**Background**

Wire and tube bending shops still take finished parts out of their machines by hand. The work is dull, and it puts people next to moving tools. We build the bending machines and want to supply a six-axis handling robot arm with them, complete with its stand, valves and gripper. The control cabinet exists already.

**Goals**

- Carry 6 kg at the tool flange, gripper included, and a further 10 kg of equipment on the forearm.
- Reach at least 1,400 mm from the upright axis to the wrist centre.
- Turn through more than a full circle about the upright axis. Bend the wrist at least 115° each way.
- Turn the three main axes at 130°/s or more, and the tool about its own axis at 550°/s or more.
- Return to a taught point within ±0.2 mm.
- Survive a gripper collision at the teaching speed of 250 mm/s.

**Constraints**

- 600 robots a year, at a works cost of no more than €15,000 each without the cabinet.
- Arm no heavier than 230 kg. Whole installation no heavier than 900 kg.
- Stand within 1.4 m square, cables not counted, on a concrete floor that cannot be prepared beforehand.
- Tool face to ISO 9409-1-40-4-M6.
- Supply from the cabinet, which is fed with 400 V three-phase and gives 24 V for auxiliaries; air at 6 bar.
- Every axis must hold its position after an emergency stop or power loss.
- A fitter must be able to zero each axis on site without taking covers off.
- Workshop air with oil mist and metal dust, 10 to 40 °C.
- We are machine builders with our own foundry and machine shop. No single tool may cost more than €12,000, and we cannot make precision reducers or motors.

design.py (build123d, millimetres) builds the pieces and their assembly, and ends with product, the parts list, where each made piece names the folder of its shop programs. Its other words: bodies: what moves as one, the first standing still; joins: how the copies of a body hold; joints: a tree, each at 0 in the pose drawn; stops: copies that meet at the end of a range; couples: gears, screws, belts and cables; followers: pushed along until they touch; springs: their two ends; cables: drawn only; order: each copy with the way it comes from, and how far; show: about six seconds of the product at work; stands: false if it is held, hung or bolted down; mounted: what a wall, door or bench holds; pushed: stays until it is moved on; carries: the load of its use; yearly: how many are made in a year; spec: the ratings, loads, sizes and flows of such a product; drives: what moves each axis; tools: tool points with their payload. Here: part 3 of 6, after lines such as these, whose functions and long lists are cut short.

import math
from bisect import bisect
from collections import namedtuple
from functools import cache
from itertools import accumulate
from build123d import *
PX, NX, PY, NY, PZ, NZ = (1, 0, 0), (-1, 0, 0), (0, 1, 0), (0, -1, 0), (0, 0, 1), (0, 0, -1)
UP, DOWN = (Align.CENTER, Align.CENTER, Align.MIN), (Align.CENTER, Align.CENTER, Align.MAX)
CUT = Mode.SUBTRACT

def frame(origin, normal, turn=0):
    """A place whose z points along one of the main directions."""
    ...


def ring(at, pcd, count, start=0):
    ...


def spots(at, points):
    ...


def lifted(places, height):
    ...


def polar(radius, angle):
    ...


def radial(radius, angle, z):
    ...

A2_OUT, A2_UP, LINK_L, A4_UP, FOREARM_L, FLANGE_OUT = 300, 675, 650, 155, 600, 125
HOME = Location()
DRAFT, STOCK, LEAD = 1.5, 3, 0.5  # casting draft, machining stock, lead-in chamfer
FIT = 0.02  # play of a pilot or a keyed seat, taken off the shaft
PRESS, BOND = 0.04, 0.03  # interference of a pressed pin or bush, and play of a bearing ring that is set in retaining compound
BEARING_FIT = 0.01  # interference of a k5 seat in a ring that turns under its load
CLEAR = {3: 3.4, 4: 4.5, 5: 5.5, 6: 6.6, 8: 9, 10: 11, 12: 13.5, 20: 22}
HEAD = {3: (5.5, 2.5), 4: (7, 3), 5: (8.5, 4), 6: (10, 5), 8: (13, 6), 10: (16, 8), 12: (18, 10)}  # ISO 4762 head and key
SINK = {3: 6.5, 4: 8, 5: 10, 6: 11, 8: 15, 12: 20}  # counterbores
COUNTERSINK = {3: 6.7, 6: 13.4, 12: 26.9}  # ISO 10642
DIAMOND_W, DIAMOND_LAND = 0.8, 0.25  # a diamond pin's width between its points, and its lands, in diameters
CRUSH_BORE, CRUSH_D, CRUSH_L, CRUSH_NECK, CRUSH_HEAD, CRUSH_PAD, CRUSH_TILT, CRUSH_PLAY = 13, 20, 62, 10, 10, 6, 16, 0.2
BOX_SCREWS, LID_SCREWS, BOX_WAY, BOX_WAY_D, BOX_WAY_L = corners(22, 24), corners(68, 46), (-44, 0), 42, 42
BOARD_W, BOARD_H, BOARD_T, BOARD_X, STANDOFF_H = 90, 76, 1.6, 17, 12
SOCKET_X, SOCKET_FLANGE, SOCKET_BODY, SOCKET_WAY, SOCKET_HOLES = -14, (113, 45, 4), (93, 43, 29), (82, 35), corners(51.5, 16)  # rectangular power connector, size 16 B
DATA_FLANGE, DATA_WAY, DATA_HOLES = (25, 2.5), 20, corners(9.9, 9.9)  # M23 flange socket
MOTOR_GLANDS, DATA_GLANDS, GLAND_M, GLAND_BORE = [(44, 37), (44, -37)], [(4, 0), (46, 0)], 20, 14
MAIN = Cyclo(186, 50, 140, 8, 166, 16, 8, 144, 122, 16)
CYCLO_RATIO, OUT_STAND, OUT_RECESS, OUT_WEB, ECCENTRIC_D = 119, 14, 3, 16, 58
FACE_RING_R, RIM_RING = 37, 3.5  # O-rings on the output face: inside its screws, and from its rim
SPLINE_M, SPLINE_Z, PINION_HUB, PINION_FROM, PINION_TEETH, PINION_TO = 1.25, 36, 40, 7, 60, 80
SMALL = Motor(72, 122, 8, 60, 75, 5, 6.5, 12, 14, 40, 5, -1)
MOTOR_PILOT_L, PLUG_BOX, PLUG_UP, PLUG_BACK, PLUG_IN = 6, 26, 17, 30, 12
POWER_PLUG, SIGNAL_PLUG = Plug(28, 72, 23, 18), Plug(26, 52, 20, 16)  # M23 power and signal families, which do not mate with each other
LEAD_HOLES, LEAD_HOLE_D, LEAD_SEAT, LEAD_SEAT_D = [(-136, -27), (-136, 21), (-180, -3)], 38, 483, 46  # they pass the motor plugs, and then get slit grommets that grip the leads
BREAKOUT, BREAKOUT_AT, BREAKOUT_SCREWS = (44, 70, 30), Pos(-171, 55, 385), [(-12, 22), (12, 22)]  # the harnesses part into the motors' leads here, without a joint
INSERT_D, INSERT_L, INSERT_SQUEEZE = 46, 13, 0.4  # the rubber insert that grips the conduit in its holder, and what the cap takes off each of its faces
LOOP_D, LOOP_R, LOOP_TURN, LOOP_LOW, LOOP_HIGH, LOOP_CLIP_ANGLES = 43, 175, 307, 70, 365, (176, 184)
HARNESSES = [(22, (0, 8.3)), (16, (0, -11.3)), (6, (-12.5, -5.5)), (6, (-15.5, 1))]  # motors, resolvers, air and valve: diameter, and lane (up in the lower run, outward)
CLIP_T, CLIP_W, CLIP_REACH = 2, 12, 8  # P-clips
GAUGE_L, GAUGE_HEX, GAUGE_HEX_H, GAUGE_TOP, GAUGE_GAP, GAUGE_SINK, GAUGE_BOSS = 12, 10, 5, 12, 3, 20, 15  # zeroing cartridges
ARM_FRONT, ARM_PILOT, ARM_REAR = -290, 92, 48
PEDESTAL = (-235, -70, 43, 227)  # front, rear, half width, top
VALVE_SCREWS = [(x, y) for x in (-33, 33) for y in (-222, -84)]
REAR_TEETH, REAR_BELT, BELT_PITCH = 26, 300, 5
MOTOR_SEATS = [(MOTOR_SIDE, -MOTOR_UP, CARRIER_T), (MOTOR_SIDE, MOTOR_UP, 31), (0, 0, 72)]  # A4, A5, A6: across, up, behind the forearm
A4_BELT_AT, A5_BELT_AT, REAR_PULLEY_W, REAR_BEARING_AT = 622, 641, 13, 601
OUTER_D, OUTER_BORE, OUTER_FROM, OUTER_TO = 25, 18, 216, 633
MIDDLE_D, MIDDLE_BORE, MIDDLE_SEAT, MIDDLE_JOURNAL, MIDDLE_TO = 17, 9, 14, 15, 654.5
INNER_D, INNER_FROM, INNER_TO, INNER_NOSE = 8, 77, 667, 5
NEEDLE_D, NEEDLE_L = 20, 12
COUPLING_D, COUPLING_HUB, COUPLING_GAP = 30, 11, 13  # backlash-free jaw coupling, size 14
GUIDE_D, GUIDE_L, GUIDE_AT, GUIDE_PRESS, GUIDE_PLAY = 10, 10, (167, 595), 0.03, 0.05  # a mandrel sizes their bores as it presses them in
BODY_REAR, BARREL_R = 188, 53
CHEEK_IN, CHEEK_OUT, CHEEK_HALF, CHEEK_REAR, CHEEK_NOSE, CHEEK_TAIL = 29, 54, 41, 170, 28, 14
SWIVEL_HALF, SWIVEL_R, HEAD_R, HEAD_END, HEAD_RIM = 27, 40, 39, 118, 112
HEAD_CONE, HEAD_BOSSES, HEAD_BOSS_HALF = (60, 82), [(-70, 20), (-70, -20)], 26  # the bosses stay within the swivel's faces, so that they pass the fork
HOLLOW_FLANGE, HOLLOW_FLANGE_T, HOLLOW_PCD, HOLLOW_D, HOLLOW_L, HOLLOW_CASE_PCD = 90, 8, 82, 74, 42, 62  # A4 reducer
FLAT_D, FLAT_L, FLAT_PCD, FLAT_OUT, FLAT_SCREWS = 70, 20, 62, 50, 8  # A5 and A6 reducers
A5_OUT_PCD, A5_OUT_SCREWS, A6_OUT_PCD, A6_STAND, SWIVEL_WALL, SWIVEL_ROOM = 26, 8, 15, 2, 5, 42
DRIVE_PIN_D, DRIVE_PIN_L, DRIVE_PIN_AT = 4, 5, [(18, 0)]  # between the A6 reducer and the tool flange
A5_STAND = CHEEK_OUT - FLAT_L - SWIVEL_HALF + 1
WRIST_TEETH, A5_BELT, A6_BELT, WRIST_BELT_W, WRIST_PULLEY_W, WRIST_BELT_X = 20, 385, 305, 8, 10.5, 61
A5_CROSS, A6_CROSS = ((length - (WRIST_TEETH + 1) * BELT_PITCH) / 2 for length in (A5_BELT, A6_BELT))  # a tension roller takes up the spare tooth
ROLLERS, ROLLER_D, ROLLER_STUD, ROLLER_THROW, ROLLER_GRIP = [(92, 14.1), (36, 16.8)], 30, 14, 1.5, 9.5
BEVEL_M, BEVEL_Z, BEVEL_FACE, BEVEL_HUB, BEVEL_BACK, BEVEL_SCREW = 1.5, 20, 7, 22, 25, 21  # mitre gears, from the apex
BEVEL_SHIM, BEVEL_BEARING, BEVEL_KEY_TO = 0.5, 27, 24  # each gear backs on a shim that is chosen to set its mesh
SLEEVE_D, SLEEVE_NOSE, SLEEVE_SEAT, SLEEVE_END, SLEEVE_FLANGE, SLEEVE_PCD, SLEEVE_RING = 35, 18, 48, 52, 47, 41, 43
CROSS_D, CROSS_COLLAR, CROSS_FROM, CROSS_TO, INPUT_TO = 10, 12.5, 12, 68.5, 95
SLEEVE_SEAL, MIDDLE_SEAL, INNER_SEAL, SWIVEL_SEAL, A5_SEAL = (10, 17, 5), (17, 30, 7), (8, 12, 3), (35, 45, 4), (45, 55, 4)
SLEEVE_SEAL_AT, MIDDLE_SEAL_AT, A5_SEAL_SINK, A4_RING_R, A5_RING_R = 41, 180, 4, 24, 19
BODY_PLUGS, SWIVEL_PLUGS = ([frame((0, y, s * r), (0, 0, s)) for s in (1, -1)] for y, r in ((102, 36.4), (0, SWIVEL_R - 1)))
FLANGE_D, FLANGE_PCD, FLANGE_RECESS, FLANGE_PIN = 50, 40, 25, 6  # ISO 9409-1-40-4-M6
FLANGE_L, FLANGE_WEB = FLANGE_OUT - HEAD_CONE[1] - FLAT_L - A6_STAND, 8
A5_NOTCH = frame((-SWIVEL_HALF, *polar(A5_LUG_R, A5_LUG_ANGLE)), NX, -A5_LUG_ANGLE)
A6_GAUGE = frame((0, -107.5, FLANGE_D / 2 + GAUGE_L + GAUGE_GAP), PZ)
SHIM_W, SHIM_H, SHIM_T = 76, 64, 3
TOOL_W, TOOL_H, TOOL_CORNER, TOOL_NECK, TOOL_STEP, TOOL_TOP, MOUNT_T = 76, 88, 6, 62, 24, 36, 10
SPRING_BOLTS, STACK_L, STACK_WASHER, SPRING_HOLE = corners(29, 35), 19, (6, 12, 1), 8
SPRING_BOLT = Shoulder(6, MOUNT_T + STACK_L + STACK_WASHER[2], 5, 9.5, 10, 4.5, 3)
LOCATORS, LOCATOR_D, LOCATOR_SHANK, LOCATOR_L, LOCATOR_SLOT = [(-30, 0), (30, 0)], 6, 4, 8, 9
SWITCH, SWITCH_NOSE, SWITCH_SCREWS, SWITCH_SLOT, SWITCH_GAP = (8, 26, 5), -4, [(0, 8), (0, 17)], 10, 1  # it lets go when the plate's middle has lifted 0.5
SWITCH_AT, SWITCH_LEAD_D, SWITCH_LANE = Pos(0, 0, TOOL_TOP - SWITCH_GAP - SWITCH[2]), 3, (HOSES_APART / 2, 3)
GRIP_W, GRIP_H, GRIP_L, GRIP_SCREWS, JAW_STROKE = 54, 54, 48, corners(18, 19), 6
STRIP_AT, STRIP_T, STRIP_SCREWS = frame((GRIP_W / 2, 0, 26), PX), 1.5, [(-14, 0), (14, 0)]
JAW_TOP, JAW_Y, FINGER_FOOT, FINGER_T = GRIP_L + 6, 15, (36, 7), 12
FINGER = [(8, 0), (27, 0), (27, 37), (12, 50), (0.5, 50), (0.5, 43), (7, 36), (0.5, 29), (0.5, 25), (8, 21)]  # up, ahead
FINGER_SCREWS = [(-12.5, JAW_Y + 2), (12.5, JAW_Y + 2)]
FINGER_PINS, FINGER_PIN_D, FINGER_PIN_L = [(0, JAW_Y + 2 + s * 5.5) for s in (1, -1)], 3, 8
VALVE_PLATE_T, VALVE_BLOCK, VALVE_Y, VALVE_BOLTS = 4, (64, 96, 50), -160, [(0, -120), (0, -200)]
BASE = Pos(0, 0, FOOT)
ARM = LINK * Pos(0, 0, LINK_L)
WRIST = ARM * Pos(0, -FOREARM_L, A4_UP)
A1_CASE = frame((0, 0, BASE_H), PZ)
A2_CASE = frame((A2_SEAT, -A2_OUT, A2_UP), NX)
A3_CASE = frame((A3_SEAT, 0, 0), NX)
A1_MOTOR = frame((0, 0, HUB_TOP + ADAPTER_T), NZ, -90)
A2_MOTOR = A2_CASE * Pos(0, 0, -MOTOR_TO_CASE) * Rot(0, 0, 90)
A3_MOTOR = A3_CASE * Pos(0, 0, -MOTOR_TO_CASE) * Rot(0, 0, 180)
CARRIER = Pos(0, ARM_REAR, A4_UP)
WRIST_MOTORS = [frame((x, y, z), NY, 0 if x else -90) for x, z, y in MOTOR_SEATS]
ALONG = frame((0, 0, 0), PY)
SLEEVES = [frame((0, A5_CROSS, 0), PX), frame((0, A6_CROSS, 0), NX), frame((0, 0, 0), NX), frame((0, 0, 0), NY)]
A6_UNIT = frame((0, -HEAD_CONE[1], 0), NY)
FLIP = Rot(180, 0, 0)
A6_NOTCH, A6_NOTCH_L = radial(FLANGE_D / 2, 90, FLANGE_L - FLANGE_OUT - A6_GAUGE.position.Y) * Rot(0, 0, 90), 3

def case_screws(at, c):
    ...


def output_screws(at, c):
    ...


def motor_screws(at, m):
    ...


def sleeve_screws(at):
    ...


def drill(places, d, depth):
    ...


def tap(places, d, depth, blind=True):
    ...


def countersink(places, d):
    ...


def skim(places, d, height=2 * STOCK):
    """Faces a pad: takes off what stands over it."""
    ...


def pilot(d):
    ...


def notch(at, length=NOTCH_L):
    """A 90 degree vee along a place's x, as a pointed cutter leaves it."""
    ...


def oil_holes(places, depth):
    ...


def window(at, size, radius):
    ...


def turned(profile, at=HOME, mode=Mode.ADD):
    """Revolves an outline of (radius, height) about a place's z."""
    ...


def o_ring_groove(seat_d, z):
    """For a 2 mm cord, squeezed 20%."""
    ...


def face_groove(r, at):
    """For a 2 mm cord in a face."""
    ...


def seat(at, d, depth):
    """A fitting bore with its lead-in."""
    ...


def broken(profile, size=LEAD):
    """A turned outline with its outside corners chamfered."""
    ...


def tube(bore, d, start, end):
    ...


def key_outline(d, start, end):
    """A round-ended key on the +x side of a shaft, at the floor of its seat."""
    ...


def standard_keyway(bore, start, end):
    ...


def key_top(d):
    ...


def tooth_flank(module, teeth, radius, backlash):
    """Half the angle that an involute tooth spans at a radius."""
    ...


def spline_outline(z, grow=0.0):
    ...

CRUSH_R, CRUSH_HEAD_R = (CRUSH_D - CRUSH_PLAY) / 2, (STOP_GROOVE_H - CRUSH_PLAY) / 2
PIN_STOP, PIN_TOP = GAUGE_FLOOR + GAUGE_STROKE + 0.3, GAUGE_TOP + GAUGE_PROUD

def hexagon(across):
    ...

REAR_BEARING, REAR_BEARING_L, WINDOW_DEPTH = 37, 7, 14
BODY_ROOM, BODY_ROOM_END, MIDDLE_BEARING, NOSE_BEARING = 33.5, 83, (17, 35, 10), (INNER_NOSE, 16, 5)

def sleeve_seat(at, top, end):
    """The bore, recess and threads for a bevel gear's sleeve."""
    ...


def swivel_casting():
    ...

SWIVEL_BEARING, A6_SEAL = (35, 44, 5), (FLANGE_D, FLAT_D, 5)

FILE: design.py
def make_swivel_housing():
    casting, left, right = swivel_casting(), frame((-SWIVEL_HALF, 0, 0), NX), frame((SWIVEL_HALF, 0, 0), PX)
    nose = frame((0, -HEAD_END, 0), NY)
    with BuildPart() as swivel:
        add(casting)
        skim([left, right], 2 * SWIVEL_R + 4)
        skim([A5_NOTCH], 30)
        seat(left, SWIVEL_SEAL[1], SWIVEL_SEAL[2])
        drill([left], SWIVEL_BEARING[1], SWIVEL_HALF - SLEEVE_NOSE)
        drill([left], SWIVEL_ROOM, 2 * SWIVEL_HALF - 1 - SWIVEL_WALL)
        drill([right], A5_SEAL[0], 1)
        drill(ring(right, A5_OUT_PCD, A5_OUT_SCREWS), CLEAR[4], SWIVEL_WALL + 1)
        skim([nose], 2 * HEAD_R + 10)
        seat(nose, FLAT_D, HEAD_END - HEAD_CONE[1])
        tap(ring(A6_UNIT, FLAT_PCD, FLAT_SCREWS, 22.5), 3, 7)
        sleeve_seat(SLEEVES[3], HEAD_CONE[1], 5)
        skim([A6_GAUGE], 16)
        tap([A6_GAUGE], 6, 8, blind=False)
        oil_holes(lifted(SWIVEL_PLUGS, 1), 22)
        notch(A5_NOTCH)
    return swivel.part


# Wrist shafts. All hubs have the keyways of DIN 6885-1. The two hollow shafts take low keys (DIN 6885-3) of the same widths, in shallow seats.

Key = namedtuple("Key", "width height seat hub")
KEYS = {8: Key(2, 2, 1.2, 1), 10: Key(3, 3, 1.8, 1.4), 14: Key(5, 3, 1.2, 2.3), 25: Key(8, 5, 2, 3.3)}  # by the shaft's diameter
OUTER_KEYS = [(start, start + 12) for start in (OUTER_FROM + 2, A4_BELT_AT - 13)]  # from, to
MIDDLE_KEY = (A5_BELT_AT - 5, A5_BELT_AT + 5)
INNER_KEYS = [(end - 8, end) for end in (INNER_TO - 1, A6_CROSS + BEVEL_KEY_TO)]
CROSS_KEY, INPUT_KEY, GEAR_KEY = [(end - 10, end) for end in (WRIST_BELT_X + 4, INPUT_TO - 2, BEVEL_KEY_TO)]
GEAR_FLAT, GEAR_FLAT_L = MIDDLE_SEAT / 2 - 0.5, 6  # the middle gear's bore leaves no room for a keyway: it is bonded, and its set screw bears on a flat
NEEDLE_SEAT = NEEDLE_D - PRESS
CLIPS = {25: (23.9, 1.2), 17: (16.2, 1), 14: (13.4, 1), 10: (9.6, 1), 8: (7.6, 0.8)}  # DIN 471: groove and ring width
OUTER_CLIPS = [REAR_BEARING_AT - 1.2, A4_BELT_AT + REAR_PULLEY_W / 2]
MIDDLE_CLIPS = [A5_CROSS + BEVEL_BEARING + MIDDLE_BEARING[2], A5_BELT_AT + REAR_PULLEY_W / 2]
CROSS_CLIP, INNER_CLIP = WRIST_BELT_X + WRIST_PULLEY_W / 2, A6_CROSS + BEVEL_BACK + BEVEL_SHIM


def groove(d, start, fit=-FIT):
    """The corners of a circlip groove in a shaft's outline."""
    root, width = CLIPS[d]
    r = (d + fit) / 2
    return [(r, start - 0.05), (root / 2, start - 0.05), (root / 2, start + width + 0.05), (r, start + width + 0.05)]


def shaft_end(d, z, way, fit=-FIT):
    r = (d + fit) / 2
    return [(r - LEAD, z), (r, z + way * LEAD)][::way]


def seat_end(d, z):
    """Where a bearing's seat ends, and a slip fit goes on."""
    return [((d + BEARING_FIT) / 2, z), ((d - FIT) / 2, z)]


REAR_SEAT_END = REAR_BEARING_AT + REAR_BEARING_L
OUTER_PROFILE = [(OUTER_BORE / 2, OUTER_FROM), *shaft_end(OUTER_D, OUTER_FROM, 1), *groove(OUTER_D, OUTER_CLIPS[0])[:2], *groove(OUTER_D, OUTER_CLIPS[0], BEARING_FIT)[2:], *seat_end(OUTER_D, REAR_SEAT_END),
                 *groove(OUTER_D, OUTER_CLIPS[1]), *shaft_end(OUTER_D, OUTER_TO, -1), (NEEDLE_SEAT / 2, OUTER_TO), (NEEDLE_SEAT / 2, OUTER_TO - NEEDLE_L), (OUTER_BORE / 2, OUTER_TO - NEEDLE_L)]
MIDDLE_FROM, MIDDLE_STEPS = A5_CROSS + CROSS_FROM, (A5_CROSS + BEVEL_BEARING, OUTER_TO - NEEDLE_L - 2, A5_BELT_AT - REAR_PULLEY_W / 2)
INNER_SEAL_AT = MIDDLE_TO - INNER_SEAL[2]
MIDDLE_PROFILE = [(MIDDLE_BORE / 2, GUIDE_AT[0] + GUIDE_L), (GUIDE_D / 2, GUIDE_AT[0] + GUIDE_L), (GUIDE_D / 2, MIDDLE_FROM), *shaft_end(MIDDLE_SEAT, MIDDLE_FROM, 1), ((MIDDLE_SEAT - FIT) / 2, MIDDLE_STEPS[0]),
                  *shaft_end(MIDDLE_D, MIDDLE_STEPS[0], 1, BEARING_FIT), *groove(MIDDLE_D, MIDDLE_CLIPS[0], BEARING_FIT), *shaft_end(MIDDLE_D, MIDDLE_STEPS[1], -1, BEARING_FIT),
                  ((MIDDLE_JOURNAL - FIT) / 2, MIDDLE_STEPS[1]), ((MIDDLE_JOURNAL - FIT) / 2, MIDDLE_STEPS[2]), ((MIDDLE_SEAT - FIT) / 2, MIDDLE_STEPS[2]), *groove(MIDDLE_SEAT, MIDDLE_CLIPS[1]),
                  ((MIDDLE_SEAT - FIT) / 2, MIDDLE_TO - 0.2), ((MIDDLE_SEAT - FIT) / 2 - 0.2, MIDDLE_TO), (INNER_SEAL[1] / 2, MIDDLE_TO), (INNER_SEAL[1] / 2, INNER_SEAL_AT), (GUIDE_D / 2, INNER_SEAL_AT),
                  (GUIDE_D / 2, GUIDE_AT[1]), (MIDDLE_BORE / 2, GUIDE_AT[1])]
INNER_PROFILE = [(0, INNER_FROM), *shaft_end(INNER_NOSE, INNER_FROM, 1, -BOND), ((INNER_NOSE - BOND) / 2, INNER_FROM + NOSE_BEARING[2]), *shaft_end(INNER_D, INNER_FROM + NOSE_BEARING[2], 1),
                 *groove(INNER_D, INNER_CLIP), *shaft_end(INNER_D, INNER_TO, -1), (0, INNER_TO)]
SLEEVE_BEARING, SLEEVE_BORE = (10, 19, 5), 15.6
SEAL_TRACK = BEVEL_BEARING + SLEEVE_BEARING[2], SLEEVE_END - SLEEVE_BEARING[2]  # between the bearings' seats and under their size, so that the front ring slides over it
GEAR_END = [(0, CROSS_FROM), *shaft_end(CROSS_D, CROSS_FROM, 1), ((CROSS_D - FIT) / 2, BEVEL_BACK + BEVEL_SHIM), (CROSS_COLLAR / 2, BEVEL_BACK + BEVEL_SHIM), (CROSS_COLLAR / 2, BEVEL_BEARING),
            ((CROSS_D + BEARING_FIT) / 2, BEVEL_BEARING), *seat_end(CROSS_D, SEAL_TRACK[0]), *seat_end(CROSS_D, SEAL_TRACK[1])[::-1]]
PULLEY_END = [*groove(CROSS_D, CROSS_CLIP), *shaft_end(CROSS_D, CROSS_TO, -1), (0, CROSS_TO)]
CROSS_PROFILE = [*GEAR_END, *seat_end(CROSS_D, SLEEVE_END), *PULLEY_END]
INPUT_PROFILE = [*GEAR_END, *groove(CROSS_D, SLEEVE_END, BEARING_FIT)[:2], *groove(CROSS_D, SLEEVE_END)[2:], *shaft_end(CROSS_D, INPUT_TO, -1), (0, INPUT_TO)]
SLEEVE_STEPS = [(SLEEVE_BEARING[1], SLEEVE_END, SLEEVE_END - SLEEVE_BEARING[2]), (SLEEVE_SEAL[1], SLEEVE_END - SLEEVE_BEARING[2], SLEEVE_SEAL_AT), (SLEEVE_BORE, SLEEVE_SEAL_AT, BEVEL_BEARING + SLEEVE_BEARING[2]),
                (SLEEVE_BEARING[1], BEVEL_BEARING + SLEEVE_BEARING[2], BEVEL_BEARING), (BEVEL_HUB + 3, BEVEL_BEARING, SLEEVE_NOSE)]
SLEEVE_PROFILE = broken([((SLEEVE_D - FIT) / 2, SLEEVE_NOSE), ((SLEEVE_D - FIT) / 2, SLEEVE_SEAT), (SLEEVE_FLANGE / 2, SLEEVE_SEAT), (SLEEVE_FLANGE / 2, SLEEVE_END),
                         *[(d / 2, z) for d, *ends in SLEEVE_STEPS for z in ends]], 0.3)


def keyed_shaft(profile, d, keys):
    with BuildPart() as shaft:
        turned(profile)
        for key in keys:
            extrude(key_outline(d, *key), d, mode=CUT)
    return shaft.part


def make_outer_shaft():
    return keyed_shaft(OUTER_PROFILE, OUTER_D, OUTER_KEYS)


def make_middle_shaft():
    with BuildPart() as shaft:
        add(keyed_shaft(MIDDLE_PROFILE, MIDDLE_SEAT, [MIDDLE_KEY]))
        with Locations(radial(GEAR_FLAT, 0, A5_CROSS + BEVEL_SCREW)):
            Box(MIDDLE_SEAT, GEAR_FLAT_L, 1, align=UP, mode=CUT)
    return shaft.part


def make_inner_shaft():
    return keyed_shaft(INNER_PROFILE, INNER_D, INNER_KEYS)


def make_cross_shaft():
    return keyed_shaft(CROSS_PROFILE, CROSS_D, [CROSS_KEY, GEAR_KEY])


def make_input_shaft():
    return keyed_shaft(INPUT_PROFILE, CROSS_D, [INPUT_KEY, GEAR_KEY])


def make_gear_sleeve():
    with BuildPart() as sleeve:
        turned(SLEEVE_PROFILE)
        o_ring_groove(SLEEVE_D, SLEEVE_RING)
        drill(lifted(sleeve_screws(HOME), SLEEVE_END - SLEEVE_SEAT), CLEAR[3], SLEEVE_END - SLEEVE_SEAT)
    return sleeve.part


FLANGE_PROFILE = broken([(2.5, 0), ((FLANGE_D - FIT) / 2, 0), ((FLANGE_D - FIT) / 2, FLANGE_L), (FLANGE_RECESS / 2, FLANGE_L), (FLANGE_RECESS / 2, FLANGE_WEB), (2.5, FLANGE_WEB)])
FLANGE_PIN_AT = [(0, FLANGE_PCD / 2)]


def make_tool_flange():
    face = Pos(0, 0, FLANGE_L)
    with BuildPart() as flange:
        turned(FLANGE_PROFILE)
        tap(ring(face, FLANGE_PCD, 4, 45), 6, 12)
        drill(spots(face, FLANGE_PIN_AT), FLANGE_PIN, 8)
        drill(ring(Pos(0, 0, FLANGE_WEB), A6_OUT_PCD, 4), CLEAR[5], FLANGE_WEB)
        drill(spots(FLIP, DRIVE_PIN_AT), DRIVE_PIN_D, DRIVE_PIN_L + 1)
        notch(A6_NOTCH, A6_NOTCH_L)
    return flange.part


# Gripper and valve plate

def make_shim():
    top = Pos(0, 0, SHIM_T)
    with BuildPart() as shim:
        with BuildSketch():
            RectangleRounded(SHIM_W, SHIM_H, 2)
        extrude(amount=SHIM_T)
        drill([top], FLANGE_RECESS + 1, SHIM_T)
        drill(ring(top, FLANGE_PCD, 4, 45) + spots(top, FLANGE_PIN_AT), CLEAR[6], SHIM_T)
    return shim.part


def tool_outline(z, width=TOOL_W, height=TOOL_H):
    with BuildSketch(Plane.XY.offset(z)) as s:
        RectangleRounded(width, height, TOOL_CORNER)
    return s.sketch


TOOL_SPIGOT, TOOL_GRIP = 5, 20


def make_tool_adapter():
    top = Pos(0, 0, TOOL_TOP)
    with BuildPart() as adapter:
        extrude(tool_outline(SHIM_T, TOOL_W - 4, TOOL_NECK), TOOL_STEP - SHIM_T)
        extrude(tool_outline(TOOL_STEP), TOOL_TOP - TOOL_STEP)
        turned([(0, SHIM_T), ((FLANGE_RECESS - FIT) / 2, SHIM_T), *shaft_end(FLANGE_RECESS, -TOOL_SPIGOT, 1)[::-1], (0, -TOOL_SPIGOT)])
        drill(ring(top, FLANGE_PCD, 4, 45), SINK[6], TOOL_TOP - TOOL_GRIP)
        drill(ring(top, FLANGE_PCD, 4, 45), CLEAR[6], TOOL_TOP - SHIM_T)
        drill([p * FLIP for p in spots(Pos(0, 0, SHIM_T), FLANGE_PIN_AT)], FLANGE_PIN, 8)
        tap(spots(top, SPRING_BOLTS), SPRING_BOLT.m, TOOL_TOP - TOOL_STEP, blind=False)
        drill(spots(top, LOCATORS), LOCATOR_SHANK, LOCATOR_L + 1)
        with BuildSketch(Plane(SWITCH_AT)):
            SlotCenterPoint((0, (SWITCH_NOSE + TOOL_H / 2) / 2), (0, SWITCH_NOSE), SWITCH_SLOT)
        extrude(amount=TOOL_TOP, mode=CUT)
        tap(spots(SWITCH_AT, SWITCH_SCREWS), 3, 6)
    return adapter.part


def locator_slot():
    with BuildSketch() as s:
        with Locations(LOCATORS[1]):
            SlotOverall(LOCATOR_SLOT, LOCATOR_D)
    return s.sketch


def make_gripper_plate():
    with BuildPart() as plate:
        extrude(tool_outline(0), MOUNT_T)
        chamfer(plate.edges().group_by(Axis.Z)[0], 1)
        drill(spots(Pos(0, 0, MOUNT_T), SPRING_BOLTS), SPRING_HOLE, MOUNT_T)
        drill(spots(FLIP, LOCATORS[:1]), LOCATOR_D, LOCATOR_L)
        extrude(locator_slot(), LOCATOR_L, dir=PZ, mode=CUT)
        drill(spots(FLIP, GRIP_SCREWS), SINK[5], 5.5)
        drill(spots(FLIP, GRIP_SCREWS), CLEAR[5], MOUNT_T)
    return plate.part


def finger_outline(x):
    with BuildSketch(Plane.YZ.offset(x)) as s:
        Polygon(*FINGER, align=None)
        fillet([v for v in s.vertices() if (round(v.X), round(v.Y)) in (FINGER[6], FINGER[9])], 3.5)
    return s.sketch


def make_finger():
    width, height = FINGER_FOOT
    with BuildPart() as finger:
        extrude(finger_outline(0), FINGER_T / 2, both=True)
        with Locations((0, (FINGER[0][0] + FINGER[1][0]) / 2, 0)):
            Box(width, FINGER[1][0] - FINGER[0][0], height, align=UP)
        drill(spots(Pos(0, 0, height), FINGER_SCREWS), CLEAR[4], height)
        drill([p * FLIP for p in spots(HOME, FINGER_PINS)], FINGER_PIN_D, FINGER_PIN_L / 2 + 1)
    return finger.part


def make_valve_plate():
    top = Pos(0, 0, VALVE_PLATE_T)
    with BuildPart() as plate:
        with BuildSketch():
            with Locations((0, (PEDESTAL[0] + PEDESTAL[1]) / 2)):
                RectangleRounded(2 * PEDESTAL[2], PEDESTAL[1] - PEDESTAL[0], 4)
        extrude(amount=VALVE_PLATE_T)
        drill(spots(top, VALVE_SCREWS), CLEAR[6], VALVE_PLATE_T)
        tap(spots(top, VALVE_BOLTS), 4, VALVE_PLATE_T, blind=False)
    return plate.part


# Bought parts

def revolved(profile):
    with BuildPart() as part:
        turned(profile)
    return part.part


@cache
def make_screw(d, length):
    """ISO 4762."""
    head, key = HEAD[d]
    with BuildPart() as screw:
        turned([(0, -length), (0.44 * d, -length), (d / 2, 0.06 * d - length), (d / 2, 0), (head / 2, 0), (head / 2, 0.9 * d), (head / 2 - 0.1 * d, d), (0, d)])
        with BuildSketch(Plane.XY.offset(d)):
            RegularPolygon(key / 2, 6, major_radius=False)
        extrude(amount=-0.55 * d, mode=CUT)
    return screw.part


def hex_part(across, height, profile):
    with BuildPart() as part:
        with BuildSketch():
            RegularPolygon(across / 2, 6, major_radius=False)
        extrude(amount=height)
        turned(profile)
    return part.part


def make_sunk_screw(d, length, key):
    """ISO 10642."""
    head = COUNTERSINK[d]
    with BuildPart() as screw:
        turned([(0, -length), (0.44 * d, -length), (d / 2, 0.06 * d - length), (d / 2, (d - head) / 2), (head / 2 - 0.4, -0.4), (head / 2 - 0.4, 0), (0, 0)])
        with BuildSketch():
            RegularPolygon(key / 2, 6, major_radius=False)
        extrude(amount=-0.375 * d, mode=CUT)
    return screw.part


def make_shoulder_screw(s):
    """ISO 7379."""
    r, end = (s.d - FIT) / 2, -s.length - s.thread
    with BuildPart() as screw:
        turned(broken([(0, end), (s.m / 2, end), (s.m / 2, -s.length), (r, -s.length), (r, 0), (s.head / 2, 0), (s.head / 2, s.head_h), (0, s.head_h)], s.d / 30))
        extrude(Pos(0, 0, s.head_h) * hexagon(s.key), -0.55 * s.head_h, mode=CUT)
    return screw.part


def make_locator():
    with BuildPart() as pin:
        turned(broken(tube(0, LOCATOR_SHANK + FIT, -LOCATOR_L, 0), 0.3))
        turned(tube(0, LOCATOR_D - 1, 0, 3))
        with Locations((0, 0, 4)):
            Sphere((LOCATOR_D - FIT) / 2)
    return pin.part


def make_diamond_pin(d, length, shank):
    """The second pin of a pair. Its round shank is p6, a press fit, and over it two lands bear; along x, toward the first, it leaves room for the scatter of the holes' distance"""
    point, land = DIAMOND_W * d / 2, DIAMOND_LAND * d / 2
    with BuildPart() as pin:
        turned(broken([(0, 0), ((d + FIT) / 2, 0), ((d + FIT) / 2, shank), (pilot(d) / 2, shank), (pilot(d) / 2, length), (0, length)], 0.3))
        with BuildSketch(Plane.XY.offset(shank)):
            Circle(d)
            Polygon((point, 0), (land, d / 2), (-land, d / 2), (-point, 0), (-land, -d / 2), (land, -d / 2), align=None, mode=CUT)
        extrude(amount=length - shank, mode=CUT)
    return pin.part


def make_trip_switch():
    width, length, height = SWITCH
    screws = spots(Pos(0, 0, height), SWITCH_SCREWS)
    with BuildPart() as switch:
        extrude(window(Pos(0, SWITCH_NOSE + length / 2), (width, length), 1.5), height)
        drill(screws, CLEAR[3], height)
        countersink(screws, COUNTERSINK[3])
    return switch.part


def make_foot_bolt():
    """ISO 4017 M20 x 60."""
    return hex_part(30, 12.5, [(0, -60), (8.8, -60), (10, -58.8), (10, 0), (0, 0)])


def make_oil_plug():
    return hex_part(10, 5, [(0, -8), (4, -8), (4, 0), (6, 0), (6, 1.5), (0, 1.5)])


def make_standoff():
    with BuildPart() as standoff:
        add(hex_part(5.5, STANDOFF_H, tube(0, 3, -5, 0)))
        drill([Pos(0, 0, STANDOFF_H)], 3, 7)
    return standoff.part


def make_set_screw(length, d=4):
    with BuildPart() as screw:
        Cylinder(d / 2, length, align=DOWN)
        with BuildSketch():
            RegularPolygon(d / 4, 6, major_radius=False)
        extrude(amount=-d / 2, mode=CUT)
    return screw.part


def make_ring(bore, d, width, corner=0.3):
    """Washers, pins, spacers and the like."""
    return revolved(broken(tube(bore, d, 0, width), corner) if width > 2.5 else tube(bore, d, 0, width))


def make_circlip(d):
    root, width = CLIPS[d]
    with BuildPart() as clip:
        turned(tube(root, d + 0.14 * d + 1.5, 0, width))
        with Locations((0, d / 2, 0)):
            Box(0.12 * d, d, 3 * width, mode=CUT)
    return clip.part


def make_key(d, start, end):
    with BuildPart() as key:
        extrude(key_outline(d, start, end), KEYS[d].height)
    return key.part


def make_bearing(bore, d, width, corner=0.3):
    """Inner and outer ring."""
    split = bore + 0.32 * (d - bore)
    return make_ring(bore, split, width), make_ring(split + 0.1, d, width, corner)


def make_lip_seal(bore, d, width):
    """Its open side, at z = 0, faces the oil."""
    r, out = bore / 2, d / 2
    k = min(1, (out - r) / 5)
    return revolved([(out, 0), (out, width), (r + k, width), (r, width - 1.5 * k), (r, k), (r + 1.5 * k, k), (r + 2 * k, width - 1.5 * k), (out - 1.5 * k, width - 1.5 * k), (out - 1.5 * k, 0)])


def make_o_ring(seat_d, z):
    with BuildPart() as o_ring:
        with Locations((0, 0, z)):
            Torus(seat_d / 2 - 0.8, 1)
    return o_ring.part


def face_rings(c):
    return FACE_RING_R, c.out / 2 - RIM_RING


def make_face_ring(r, z):
    with BuildPart() as o_ring:
        with Locations((0, 0, z)):
            Torus(r, 1)
    return o_ring.part


def make_output_ring(c, k):
    return make_face_ring(face_rings(c)[k], c.length + OUT_STAND - 0.8)


def make_buffer(d, length, m, stud):
    edge = length / 10
    return revolved([(0, -stud), (m / 2, -stud), (m / 2, 0), (d / 2, 0), (d / 2, length - edge), (d / 2 - edge, length), (0, length)])


def make_stop_buffer():
    r, stem = CRUSH_R, CRUSH_BORE / 2
    return revolved([(0, -CRUSH_PAD), (r - 1, -CRUSH_PAD), (r, 1 - CRUSH_PAD), (r, 0), (stem + 0.1, 0), (stem + 0.1, 5), (stem - 0.5, 6), (0, 6)])


def earth_lead(m):
    """Where the wire leaves an angled ring lug."""
    return Pos(1.7 * m, 0, 3.5 * m)


def make_earth_lug(m):
    with BuildPart() as lug:
        turned(tube(m + 0.3, 2 * m, 0, 1))
        with Locations((m, 0, 0)):
            Box(0.4 * m, m, 1, align=UP)
        with Locations((1.2 * m, 0, 0)):
            Box(1, m, m, align=UP)
        turned(tube(0, 1.2 * m, -2.8 * m, 0), earth_lead(m))
    return lug.part


def make_breakout():
    with BuildPart() as breakout:
        Box(*BREAKOUT, align=UP)
        fillet(breakout.edges().filter_by(Axis.Z), 6)
        drill(spots(Pos(0, 0, BREAKOUT[2]), BREAKOUT_SCREWS), CLEAR[5], BREAKOUT[2])
    return breakout.part


def make_grommet(d, holes):
    r = LEAD_HOLE_D / 2
    with BuildPart() as grommet:
        turned([(0, 3), (r + 2.5, 3), (r + 2.5, 0), (r + 0.2, 0), (r + 0.2, -6), (r - 0.5, -7), (0, -7)])
        drill(spots(Pos(0, 0, 3), holes), d - INSERT_SQUEEZE, 10)
    return grommet.part


def make_loop_insert():
    with BuildPart() as insert:
        Cylinder(LOOP_D / 2, CLIP_W + 4)
        for d, lane in HARNESSES:
            drill([Pos(*lane, CLIP_W)], d - INSERT_SQUEEZE, 2 * CLIP_W)
    return insert.part


def make_tensioner():
    """Stud and roller. Turning the stud about its screw moves the roller across the belt."""
    low, high = (WRIST_BELT_X - CHEEK_OUT + s * (WRIST_BELT_W / 2 + 1) for s in (-1, 1))
    with BuildPart() as stud:
        turned(tube(0, ROLLER_STUD + 2, 0, low - 0.1))
        turned(tube(0, ROLLER_STUD, 0, high + 0.1))
        with BuildSketch(Plane.XY.offset(high + 0.1)):
            RegularPolygon(17 / 2, 6, major_radius=False)
        extrude(amount=1.7)
        skim([Pos(ROLLER_THROW, 0, ROLLER_GRIP)], SINK[4])
        drill([Pos(ROLLER_THROW, 0, ROLLER_GRIP)], CLEAR[4], ROLLER_GRIP)
    return stud.part, revolved(broken(tube(ROLLER_STUD + 0.06, ROLLER_D, low, high), 0.3))


def make_gauge_cap():
    return revolved(broken([(4, GAUGE_HEX_H), (5.2, GAUGE_HEX_H), (5.2, PIN_TOP + 1.5), (0, PIN_TOP + 1.5), (0, PIN_TOP + 0.5), (3, PIN_TOP + 0.5), (3, GAUGE_TOP), (4, GAUGE_TOP)], 0.3))


@cache
def make_cyclo(c):
    """Case with its pin ring, main bearings, O-ring, output carrier with two discs, and eccentric shaft."""
    r, top, hole = c.out / 2, c.length + OUT_STAND, ECCENTRIC_D / 2 + 0.1
    low, high = 9, c.length - 14  # the discs run between the main bearings
    with BuildPart() as case:
        p = pilot(c.pilot) / 2
        turned(broken([(r - 9, -c.pilot_l), (p, -c.pilot_l), (p, 0), (c.od / 2, 0), (c.od / 2, c.length), (r + 0.1, c.length), (r + 0.1, high), (r - 3, high), (r - 3, low), (r - 1, low), (r - 1, 1), (r - 9, 1)]))
        o_ring_groove(c.pilot, -c.pilot_l / 2)
        drill(case_screws(Pos(0, 0, c.length), c), CLEAR[c.m], c.length)
    with BuildPart() as bearings:
        turned(tube(2 * r - 19.8, 2 * r - 2, 1, low))
    with BuildPart() as output:
        mid = (low + high) / 2
        turned(broken([(hole, 0), (r - 10, 0), (r - 10, low + 1), (r - 3.2, low + 1), (r - 3.2, mid - 1), (r - 14, mid - 1), (r - 14, mid + 1), (r - 3.2, mid + 1), (r - 3.2, high - 1), (r - 9, high - 1),
                       (r - 9, high + 8), (pilot(c.out) / 2, high + 8), (pilot(c.out) / 2, top), (hole, top)]))
        turned(tube(0, 2 * hole + 8, low + 1.9, high - 1.9), mode=CUT)
        drill(output_screws(HOME, c), 8, 16)
        for ring_r in face_rings(c)[:1 + (c is MAIN)]:
            face_groove(ring_r, Pos(0, 0, top))
    with BuildPart() as front:
        turned(tube(2 * r - 17.8, 2 * r + 0.2, high, high + 7.5))
    with BuildPart() as eccentric:
        turned(tube(0, ECCENTRIC_D, -5, top - 4))
        turned(tube(0, ECCENTRIC_D + 8, low + 2, high - 2))
        extrude(spline_outline(-5, 0.08), top + 1, mode=CUT)
    return case.part, bearings.part, front.part, make_o_ring(c.pilot, -c.pilot_l / 2), output.part, eccentric.part


def motor_plugs(m):
    """Where the power and the signal plug sit on their angled sockets."""
    return [Location((m.square / 2 + PLUG_UP, s * max(15, 0.2 * m.square), PLUG_BACK - m.length + m.way * 15), (0 if m.way > 0 else 180, 0, 0)) for s in (1, -1)]


@cache
def make_motor(m):
    """Housing, winding, holding brake, resolver, O-ring and rotor of a servo motor; the shaft points along z."""
    half, bore, rear = m.square / 2, 0.36 * m.square, -m.length
    stack, brake, resolver = (-0.16 * m.length, -0.62 * m.length), (-0.68 * m.length, -0.8 * m.length), (-0.85 * m.length, -0.93 * m.length)
    with BuildSketch() as outline:
        Rectangle(m.square, m.square)
        chamfer(outline.vertices(), 0.17 * m.square)
        with PolarLocations(m.pcd / 2 + 10, 4, 45):
            SlotCenterToCenter(20, m.flute, mode=CUT)
    with BuildSketch() as waist:
        Rectangle(m.square - 1.6, m.square - 1.6)
        chamfer(waist.vertices(), 0.17 * m.square - 0.5)
    with BuildPart() as housing:
        with BuildSketch():
            Rectangle(m.square, m.square)
        extrude(amount=-m.flange)
        fillet(housing.edges().filter_by(Axis.Z), 0.08 * m.square)
        extrude(outline.sketch, -m.length + 0.07 * m.length)
        for z in (0.2, 0.42, 0.64, 0.82):  # seams between the end shields and the stator
            with BuildSketch(Plane.XY.offset(-z * m.length)):
                Rectangle(2 * m.square, 2 * m.square)
                add(waist.sketch, mode=CUT)
            extrude(amount=-1.2, mode=CUT)
        with Locations(*[(0, s * half, -0.48 * m.length) for s in (1, -1)]):  # the stator's groove on each side
            Box(2.5, 2.4, 0.26 * m.length, mode=CUT)
        with BuildSketch(Plane.XY.offset(rear + 0.07 * m.length)) as cap:
            Rectangle(0.92 * m.square, 0.92 * m.square)
            chamfer(cap.vertices(), 0.92 * m.square - 0.707 * m.pcd + HEAD[m.m][0])
        extrude(amount=-0.07 * m.length, taper=10)
        for at in ring(Pos(0, 0, rear) * FLIP, 0.7 * m.square, 4):  # the screws of the resolver's cap
            turned(broken(tube(0, 7, -1, 2.5), 0.4), at)
            extrude(at * Pos(0, 0, 0.5) * hexagon(3), 2, mode=CUT)
        turned(broken(tube(0, pilot(m.pilot), 0, MOTOR_PILOT_L)))
        if m is not SMALL:
            o_ring_groove(m.pilot, MOTOR_PILOT_L / 2)
        for at, plug in zip(motor_plugs(m), (POWER_PLUG, SIGNAL_PLUG)):
            with Locations(at * Pos(0, 0, -15)):
                Box(PLUG_BOX, PLUG_BOX, 30)
            with Locations((half + 2, at.position.Y, PLUG_BACK + rear)):
                Box(8, PLUG_BOX - 2, PLUG_BOX - 2)
            turned(tube(0, plug.barrel, 0, PLUG_IN), at)
        journal = m.shaft / 2 + 3.05
        turned([(0, MOTOR_PILOT_L), (journal, MOTOR_PILOT_L), (journal, stack[0] + 6), (bore, stack[0] + 6), (bore, resolver[1] + 1), (journal, resolver[1] + 1), (journal, resolver[1] - 3), (0, resolver[1] - 3)], mode=CUT)
        drill(lifted(motor_screws(HOME, m), m.flange), m.hole, m.flange)
    with BuildPart() as rotor:
        r, j = (m.shaft - FIT) / 2, journal - 0.05
        turned([(0, m.shaft_l), (r - LEAD, m.shaft_l), (r, m.shaft_l - LEAD), (r, PINION_FROM), (j, PINION_FROM), (j, stack[0] - 4), (0.6 * bore, stack[0] - 4), (0.6 * bore, stack[1] + 4), (j, stack[1] + 4),
                (j, brake[0] + 3), (0.85 * bore, brake[0] + 3), (0.85 * bore, brake[0] + 0.3), (j, brake[0] + 0.3), (j, resolver[1] - 2.8), (0, resolver[1] - 2.8)])
        with BuildSketch(Plane.YZ):
            with Locations((0, m.shaft_l / 2 + 3)):
                SlotOverall(m.shaft_l - 12, m.key - FIT, rotation=90)
        extrude(amount=m.shaft / 2 + 0.35 * m.key)
        drill([Pos(0, 0, m.shaft_l)], m.m, 2.4 * m.m)
    rings = [revolved(tube(inside, 2 * bore, end, start)) for inside, (start, end) in ((1.2 * bore + 1.5, stack), (2 * journal + 1, brake), (2 * journal + 1, (resolver[0], resolver[1] + 1)))]
    return housing.part, *rings, make_o_ring(m.pilot, MOTOR_PILOT_L / 2), rotor.part


def make_round_plug(plug):
    r, barrel, end = plug.d / 2, plug.barrel / 2, plug.length
    return revolved([(barrel, 0), (r, 0), (r, 17), (r - 1.5, 18), (r - 1.5, end - 14), (r - 3, end - 12), (r - 3, end - 2), (plug.cable / 2, end), (0, end), (0, PLUG_IN), (barrel, PLUG_IN)])


SOCKET_INSERT, HOOD_H, HOOD_END_H, DATA_PLUG_UP = (SOCKET_WAY[0] - 2, SOCKET_WAY[1] - 1), 62, 84, 6

def make_base_socket():
    with BuildPart() as socket:
        extrude(window(HOME, SOCKET_FLANGE, 4), SOCKET_FLANGE[2])
        extrude(window(HOME, SOCKET_BODY, 5), SOCKET_BODY[2])
        extrude(window(HOME, SOCKET_INSERT, 2), -14)
        extrude(window(Pos(0, 0, SOCKET_BODY[2]), SOCKET_INSERT, 2), -PLUG_IN, mode=CUT)
        drill(spots(Pos(0, 0, SOCKET_FLANGE[2]), SOCKET_HOLES), CLEAR[4], SOCKET_FLANGE[2])
    return socket.part


def make_data_socket():
    side, thick = DATA_FLANGE
    with BuildPart() as socket:
        extrude(window(HOME, (side, side), 2), thick)
        turned(tube(0, DATA_WAY - 0.5, -10, 0))
        turned(tube(0, SIGNAL_PLUG.barrel, thick, DATA_PLUG_UP + PLUG_IN))
        drill(spots(Pos(0, 0, thick), DATA_HOLES), 3.2, thick)
    return socket.part


def make_gland(inner=GLAND_BORE):
    with BuildPart() as gland:
        add(hex_part(24, 18, [(0, -9), (GLAND_M / 2, -9), (GLAND_M / 2, 18), (11.5, 18), (11, 23), (8.5, 26), (0, 26)]))
        turned(tube(GLAND_M, 30, 4, 7), mode=CUT)
        drill([Pos(0, 0, 26)], GLAND_BORE, 18)
        Cylinder(inner / 2, 60, mode=CUT)
    return gland.part


def make_blanking_plug():
    return hex_part(24, 4, tube(0, GLAND_M, -9, 0))


def make_nut(d, across, height):
    with BuildPart() as nut:
        extrude(hexagon(across), height)
        drill([Pos(0, 0, height)], d, height)
    return nut.part


BUSH_LINES = [(22, (2, -5)), (6, (8, 11)), (6, (0, 12.5))], [(16, (0, -4))]  # through the back of each connector box: diameter, and lane from the bush's middle


def make_cable_bush(lines):
    """Slit, so that it goes round lines that are already threaded; its web closes the box round them."""
    r = BOX_WAY_D / 2
    with BuildPart() as bush:
        turned([(0, 5), (r + 3, 5), (r + 3, 0), (r + 0.2, 0), (r + 0.2, -32), (r - 0.5, -34), (r - 2, -34), (r - 2, -1), (0, -1)])
        for d, lane in lines:
            drill([Pos(*lane, 5)], d - INSERT_SQUEEZE, 7)
    return bush.part


def make_cable_tie(lines, width):
    """Drawn tight round lines (diameter, lane) that run side by side; the first is on the axis."""
    with BuildPart() as tie:
        for grow, mode in ((width / 4, Mode.ADD), (-INSERT_SQUEEZE / 2, CUT)):
            with BuildSketch():
                with BuildLine(mode=Mode.PRIVATE) as all_lines:
                    for d, lane in lines:
                        CenterArc(lane, d / 2 + grow, 0, 360)
                make_hull(all_lines.edges())
            extrude(amount=width / 2, both=True, mode=mode)
        with Locations((-lines[0][0] / 2 - width / 2 - 0.5, 0, 0)):
            Box(width, width + 1.2, width + 2.2)
    return tie.part


def clip_eye(d):
    return frame((-d / 2 - CLIP_REACH, 0, d / 2 + CLIP_T), PY)


def make_p_clip(d, m=5):
    with BuildPart() as clip:
        with Locations(((CLIP_W - d) / 4 - CLIP_REACH / 2, 0, 0)):
            Box((CLIP_W + d) / 2 + CLIP_REACH, CLIP_W, CLIP_T, align=UP)
        turned(tube(d - 0.4, d + 2 * CLIP_T - 0.4, -CLIP_W / 2, CLIP_W / 2), clip_eye(d))
        drill([Pos(0, 0, CLIP_T)], CLEAR[m], CLIP_T)
    return clip.part


def make_base_plug():
    """The hood, with its insert and its gland."""
    with BuildPart() as plug:
        extrude(window(HOME, SOCKET_BODY, 5), HOOD_H)
        chamfer(plug.faces().sort_by(Axis.Z)[-1].edges(), 3)
        extrude(window(HOME, SOCKET_INSERT, 2), -PLUG_IN)
        turned([(0, HOOD_H), (18, HOOD_H), (18, HOOD_END_H - 6), (13, HOOD_END_H), (0, HOOD_END_H)])
    return plug.part


@cache
def make_hollow_reducer():
    """Case, output and input of the A4 strain wave unit, from the wrist body's rear face."""
    with BuildPart() as case:
        turned(broken(tube(36.2, HOLLOW_D - FIT, HOLLOW_FLANGE_T + 0.2, HOLLOW_L)))
        turned(tube(36.2, 54, HOLLOW_FLANGE_T + 0.2, HOLLOW_L - 8), mode=CUT)
        drill(ring(Pos(0, 0, HOLLOW_L), HOLLOW_CASE_PCD, 8, 22.5), 4, 8)
    with BuildPart() as output:
        nose = A5_CROSS + BEVEL_BEARING + MIDDLE_BEARING[2] - BODY_REAR
        r = (MIDDLE_BEARING[1] - FIT) / 2
        turned(broken([(15, nose), (r, nose), (r, 0), (HOLLOW_FLANGE / 2, 0), (HOLLOW_FLANGE / 2, HOLLOW_FLANGE_T), (26.9, HOLLOW_FLANGE_T), (26.9, HOLLOW_L - 8.2), (25.9, HOLLOW_L - 8.2), (25.9, 6), (15, 6)], 0.3))
        drill(ring(Pos(0, 0, HOLLOW_FLANGE_T), HOLLOW_PCD, 12, 15), CLEAR[3], HOLLOW_FLANGE_T)
        face_groove(A4_RING_R, FLIP)
    with BuildPart() as shaft:
        socket = OUTER_FROM - BODY_REAR
        turned([(10.5, 6.2), (18, 6.2), (18, 25), (25.8, 25), (25.8, 33), (18, 33), (18, 50), (OUTER_D / 2, 50), (OUTER_D / 2, socket), (10.5, socket)])
        standard_keyway(OUTER_D, socket, 50)
    return case.part, output.part, shaft.part


def flat_screws(at, forward):
    """Where the heads of a flat reducer's screws bear."""
    return ring(at * (Pos(0, 0, FLAT_L - 3.5) if forward else Pos(0, 0, 3.5) * FLIP), FLAT_PCD, FLAT_SCREWS, 22.5)


A5_PULLEY_X = WRIST_BELT_X - CHEEK_OUT


@cache
def make_flat_reducer(axis):
    """Case, output and input of a flat strain wave unit; the input is at z = 0."""
    stand, pcd, count, m = (A5_STAND, A5_OUT_PCD, A5_OUT_SCREWS, 4) if axis == 5 else (A6_STAND, A6_OUT_PCD, 4, 5)
    top, r = FLAT_L + stand, (FLAT_OUT - FIT) / 2
    with BuildPart() as case:
        turned(broken([(10.1, 0), ((FLAT_D - FIT) / 2, 0), ((FLAT_D - FIT) / 2, FLAT_L), (r + 0.1, FLAT_L), (r + 0.1, 2), (10.1, 2)], 0.3))
        heads = flat_screws(HOME, axis == 6)
        skim(heads, 6, 4)
        drill(heads, CLEAR[3], FLAT_L)
    with BuildPart() as output:
        turned([(0, top), (r - 0.3, top), (r, top - 0.3), (r, 2.2), (r - 1, 2.2), (r - 1, 14.2), (0, 14.2)])
        drill(ring(Pos(0, 0, top), pcd, count), m, 7.5)
        if axis == 5:
            turned(tube(A5_SEAL[0] - FIT, FLAT_D, FLAT_L, top), mode=CUT)
            face_groove(A5_RING_R, Pos(0, 0, top))
        else:
            turned(tube(0, 5 - FIT, top, top + 4))
            turned(tube(0, DRIVE_PIN_D - FIT, top, top + DRIVE_PIN_L), Pos(*DRIVE_PIN_AT[0]))
    with BuildPart() as shaft:
        turned([(0, 0), (10, 0), (10, 2.5), (r - 1.1, 2.5), (r - 1.1, 9), (10, 9), (10, 14), (0, 14)])
        if axis == 5:
            at = FLIP * Pos(0, 0, -CHEEK_OUT)
            turned([(0, CHEEK_OUT), ((CROSS_D - FIT) / 2, CHEEK_OUT), *PULLEY_END], at)
            with BuildSketch(Plane.YZ):
                with Locations((0, -A5_PULLEY_X)):
                    SlotOverall(9, KEYS[CROSS_D].width, rotation=90)
            extrude(amount=key_top(CROSS_D))
        else:
            drill([FLIP], CROSS_D, 14)
            standard_keyway(CROSS_D, 0, 14)
    return case.part, output.part, shaft.part


def pitch_radius(teeth):
    return teeth * BELT_PITCH / 2 / math.pi


@cache
def make_pulley(teeth, width, bore, hub=(0, 0), flanged=True, screw=None):
    """A T5 pulley about its belt's middle; hub: diameter and where it ends; screw: angle and height of its set screw. Of each pair one has no flanges, so that the belt slides onto it."""
    r = pitch_radius(teeth) - 0.42
    with BuildPart() as pulley:
        with BuildSketch():
            Circle(r)
            with PolarLocations(r, teeth):
                Polygon((0.3, 1.7), (-1.95, 0.9), (-1.95, -0.9), (0.3, -1.7), align=None, mode=CUT)
        extrude(amount=width / 2 - flanged, both=True)
        for z in (-width / 2, width / 2 - 1) if flanged else ():
            turned(tube(0, 2 * r + 4, z, z + 1))
        if hub[0]:
            turned(tube(0, hub[0], *sorted((math.copysign(width / 2, hub[1]), hub[1]))))
        Cylinder(bore / 2, 100, mode=CUT)
        standard_keyway(bore, -50, 50)
        if screw:
            drill([radial(r + 1, *screw)], 4, r + 1)
    return pulley.part


def make_belt(teeth, length, width):
    """A T5 belt round two like pulleys, the second on +x."""
    r, span = pitch_radius(teeth) - 0.41, (length - teeth * BELT_PITCH) / 2
    with BuildPart() as belt:
        with BuildSketch():
            with Locations((span / 2, 0)):
                SlotCenterToCenter(span, 2 * r + 2)
                SlotCenterToCenter(span, 2 * r, mode=CUT)
            with Locations(*[(x, s * (r - 0.5)) for x in range(10, int(span) - 9, BELT_PITCH) for s in (1, -1)]):
                Rectangle(2.2, 1.4)
        extrude(amount=width / 2, both=True)
    return belt.part


def make_wrist_belt(span, roller):
    """A T5 belt round two like pulleys, whose upper run a roller presses in."""
    r, back, centre, ends = pitch_radius(WRIST_TEETH) - 0.41, ROLLER_D / 2 + 1.01, Vector(*roller), (Vector(0, 0), Vector(span, 0))
    front, rear = (Vector(*polar(1, math.degrees(math.atan2((centre - end).Y, (centre - end).X) + side * math.acos((r + back) / (centre - end).length)))) for end, side in zip(ends, (1, -1)))
    down, ahead = Vector(0, -1), Vector(1, 0)
    with BuildPart() as belt:
        with BuildSketch():
            for out, mode in ((1, Mode.ADD), (0, CUT)):
                a, b = r + out, back - out
                with BuildLine():
                    ThreePointArc(front * a, ahead * -a, down * a)
                    Line(down * a, ends[1] + down * a)
                    ThreePointArc(ends[1] + down * a, ends[1] + ahead * a, ends[1] + rear * a)
                    Line(ends[1] + rear * a, centre - rear * b)
                    ThreePointArc(centre - rear * b, centre + down * b, centre - front * b)
                    Line(centre - front * b, front * a)
                make_face(mode=mode)
            with Locations(*[(x, 0.5 - r) for x in range(10, int(span) - 9, BELT_PITCH)]):
                Rectangle(2.2, 1.4)
        extrude(amount=WRIST_BELT_W / 2, both=True)
    return belt.part


@cache
def make_mitre_gear(bore, keyed=True):
    """The apex is the origin."""
    r, root2 = BEVEL_M * BEVEL_Z / 2, math.sqrt(2)
    cone, points = r * root2, []
    for k in range(BEVEL_Z):
        for side in (-1, 1):
            for height in (-1.25, -0.6, 0, 0.5, 1)[::-side]:
                angle = 360 * k / BEVEL_Z + side * root2 * math.degrees(tooth_flank(BEVEL_M, BEVEL_Z * root2, cone + height * BEVEL_M, 0.1))
                points.append(polar((r + height * BEVEL_M / root2) / (r - height * BEVEL_M / root2), angle))
    toe, tip, foot = 1 - BEVEL_FACE / cone, BEVEL_M / root2 + 0.05, 1.25 * BEVEL_M / root2 + 0.6
    with BuildPart() as gear:
        for z in (8, 18):
            with BuildSketch(Plane.XY.offset(z)):
                Polygon(*[(x * z, y * z) for x, y in points], align=None)
        loft(ruled=True)
        turned([(0, toe * (r + foot)), (toe * (r - foot), toe * (r + foot)), (toe * (r + tip), toe * (r - tip)), (r + tip, r - tip), (r - foot, r + foot), (0, r + foot)], mode=Mode.INTERSECT)
        turned(tube(0, BEVEL_HUB, r + foot, BEVEL_BACK))
        Cylinder(bore / 2, 100, mode=CUT)
        if keyed:
            standard_keyway(bore, 0, BEVEL_BACK)
        drill([radial(BEVEL_HUB / 2, 90, BEVEL_SCREW)], 4, BEVEL_HUB / 2)
    return gear.part


def gear_screw(at, bore, length):
    return at * radial(bore / 2 + length, 90, BEVEL_SCREW)


def claws(angles, half, inner, outer):
    with BuildSketch() as s:
        for angle in angles:
            Polygon((0, 0), polar(2 * outer, angle - half), polar(2 * outer, angle + half), align=None)
        Circle(outer, mode=Mode.INTERSECT)
        Circle(inner, mode=CUT)
    return s.sketch


def make_coupling_hub(bore, turn):
    with BuildPart() as hub:
        turned(tube(bore, COUPLING_D, 0, COUPLING_HUB))
        extrude(Pos(0, 0, COUPLING_HUB) * claws((turn, turn + 180), 30, COUPLING_D / 4, COUPLING_D / 2), COUPLING_GAP - 1.5, dir=PZ)
        standard_keyway(bore, 0, COUPLING_HUB)
        drill([radial(COUPLING_D / 2, 90, COUPLING_HUB / 2)], 4, COUPLING_D / 2)
    return hub.part


def make_spider():
    with BuildPart() as spider:
        turned(tube(0, COUPLING_D / 2 - 0.4, 0, COUPLING_GAP))
        extrude(claws(range(45, 360, 90), 15, 5, COUPLING_D / 2 - 0.5), COUPLING_GAP, dir=PZ)
    return spider.part


GRIP_PORTS = [frame((x, GRIP_H / 2, 28), PY) for x in (-9, 9)]


STRIP_HOLES = [p for turn in (0, 180) for p in spots(Rot(0, 0, turn) * STRIP_AT, STRIP_SCREWS)]


def jaw_outline(play):
    with BuildSketch(Plane.XZ) as s:
        half = [(8 + play, JAW_TOP), (8 + play, GRIP_L - 5 + play), (13 + play, GRIP_L - 5 + play), (13 + play, GRIP_L - 12 - play)]
        Polygon(*half, *[(-x, z) for x, z in reversed(half)], align=None)
    return s.sketch


def make_gripper_body():
    with BuildPart() as body:
        Box(GRIP_W, GRIP_H, GRIP_L, align=UP)
        chamfer(body.edges().filter_by(Axis.Z), 1.5)
        extrude(jaw_outline(0.03), GRIP_H, both=True, mode=CUT)
        drill(spots(FLIP, GRIP_SCREWS), 5, 10)
        drill(GRIP_PORTS, 5, 5)
        drill(STRIP_HOLES, 4, 6)
    return body.part


def make_gripper_strip():
    """The bracket for the jaw switches on each side."""
    with BuildPart() as strip:
        Box(GRIP_H - 4, 12, STRIP_T, align=UP)
        Box(4, 12, 4, align=UP)
        drill(spots(Pos(0, 0, STRIP_T), STRIP_SCREWS), CLEAR[4], STRIP_T)
    return strip.part


def make_button_screw():
    """ISO 7380 M4 x 6."""
    with BuildPart() as screw:
        turned([(0, -6), (1.6, -6), (2, -5.5), (2, 0), (3.8, 0), (3.8, 0.3), (3.4, 0.9), (1.6, 2.2), (0, 2.2)])
        with BuildSketch(Plane.XY.offset(2.2)):
            RegularPolygon(1.25, 6, major_radius=False)
        extrude(amount=-1.3, mode=CUT)
    return screw.part


def make_base_jaw():
    with BuildPart() as jaw:
        extrude(Pos(0, JAW_Y + 2, 0) * jaw_outline(0), 9.5, both=True)
        with Locations((0, JAW_Y + 2, GRIP_L + 0.1)):
            Box(FINGER_FOOT[0], 19, JAW_TOP - GRIP_L - 0.1, align=UP)
        with Locations((4.5, 0.5, GRIP_L - 8.5)):
            Box(7.5, JAW_Y, 6)  # the rack that keeps both jaws in step
        drill(spots(Pos(0, 0, JAW_TOP), FINGER_SCREWS), 4, JAW_TOP - GRIP_L)
        drill(spots(Pos(0, 0, JAW_TOP), FINGER_PINS), FINGER_PIN_D, FINGER_PIN_L / 2)
    return jaw.part


ELBOW_H = 21


def make_air_elbow():
    with BuildPart() as elbow:
        add(hex_part(8, 6, [(0, -4), (2.5, -4), (2.5, 0), (3.5, 0), (3.5, ELBOW_H), (0, ELBOW_H)]))
        turned(tube(0, 11, -5, 12), frame((0, 0, ELBOW_H), PY))
    return elbow.part


VALVE_PORTS = [frame((x, VALVE_Y - VALVE_BLOCK[1] / 2, 18), NY) for x in (-17, 17)]
VALVE_OUTLETS = [frame((-VALVE_BLOCK[0] / 2, VALVE_Y + y, z), NX, 90) for y, z in ((-18, 16), (12, 32))] + [frame((-VALVE_BLOCK[0] / 2, VALVE_Y + 30, 14), NX, -90)]  # to the gripper, and the inlet


VALVE_GRIP = 34
VALVE_KNOB, *VALVE_CAPS = [frame((x, VALVE_Y - VALVE_BLOCK[1] / 2, z), NY) for x, z in ((0, 33), (0, 7), (-24, 34))]  # manual override, and the plugs of spare ports


def make_valve_block():
    width, length, height = VALVE_BLOCK
    with BuildPart() as block:
        with Locations((0, VALVE_Y, 0)):
            Box(width, length, height, align=UP)
        chamfer(block.edges().group_by(Axis.Z)[-1], 1.5)
        drill(spots(Pos(0, 0, height), VALVE_BOLTS), CLEAR[4], height)
        drill(spots(Pos(0, 0, height), VALVE_BOLTS), SINK[4], height - VALVE_GRIP)
        turned(broken(tube(5, 13, 0, 7)), VALVE_KNOB)
        for at in VALVE_CAPS:
            extrude(at * hexagon(10), 4)
        drill(VALVE_PORTS, 10, 8)
        drill(VALVE_OUTLETS, 5, 5)
    return block.part


def make_valve_coil():
    with BuildPart() as coil:
        Box(22, 30, 26, align=UP)
        with Locations((0, 0, 26)):
            Box(20, 26, 16, align=UP)
        fillet(coil.edges().filter_by(Axis.Z), 2)
        turned(tube(0, 12, 0, 20), frame((0, 0, 35), NX))
    return coil.part


def make_valve_plug():
    with BuildPart() as plug:
        Box(26, 24, 26, align=UP)
        fillet(plug.edges().filter_by(Axis.Z), 3)
    return plug.part


def make_silencer():
    return hex_part(14, 5, [(0, -7), (5, -7), (5, 0), (6.5, 0), (6.5, 5), (4.5, 15), (0, 15)])


# Places of the small parts

DRIVES = [(BASE * A1_CASE, BASE * A1_MOTOR), (BASE * A2_CASE, BASE * A2_MOTOR), (ARM * A3_CASE, ARM * A3_MOTOR)]
REAR_MOTORS = [ARM * CARRIER * at for at in WRIST_MOTORS]
SHAFTS = WRIST * ALONG
MOTOR_PULLEYS = [at * Pos(0, 0, FOREARM_L + ARM_REAR + seat_at[2] - belt) for at, seat_at, belt in zip(REAR_MOTORS, MOTOR_SEATS, (A4_BELT_AT, A5_BELT_AT))]
MOTOR_HUB, OUTER_HUB, WRIST_HUB, A6_TURN = (26, -22), (40, -13), (18, -6), Rot(0, 0, 90)
MOTOR_SET, OUTER_SET, MIDDLE_SET = (90, -16), (0, -9), (0, -2)  # the set screws of the rear pulleys; those on the hollow shafts bear on their keys
OUTER_SPACER, WRIST_SPACER = (OUTER_D, 29, A4_BELT_AT + OUTER_HUB[1] - REAR_SEAT_END), (CROSS_D, 13, WRIST_BELT_X + WRIST_HUB[1] - SLEEVE_END)  # they touch the inner rings only
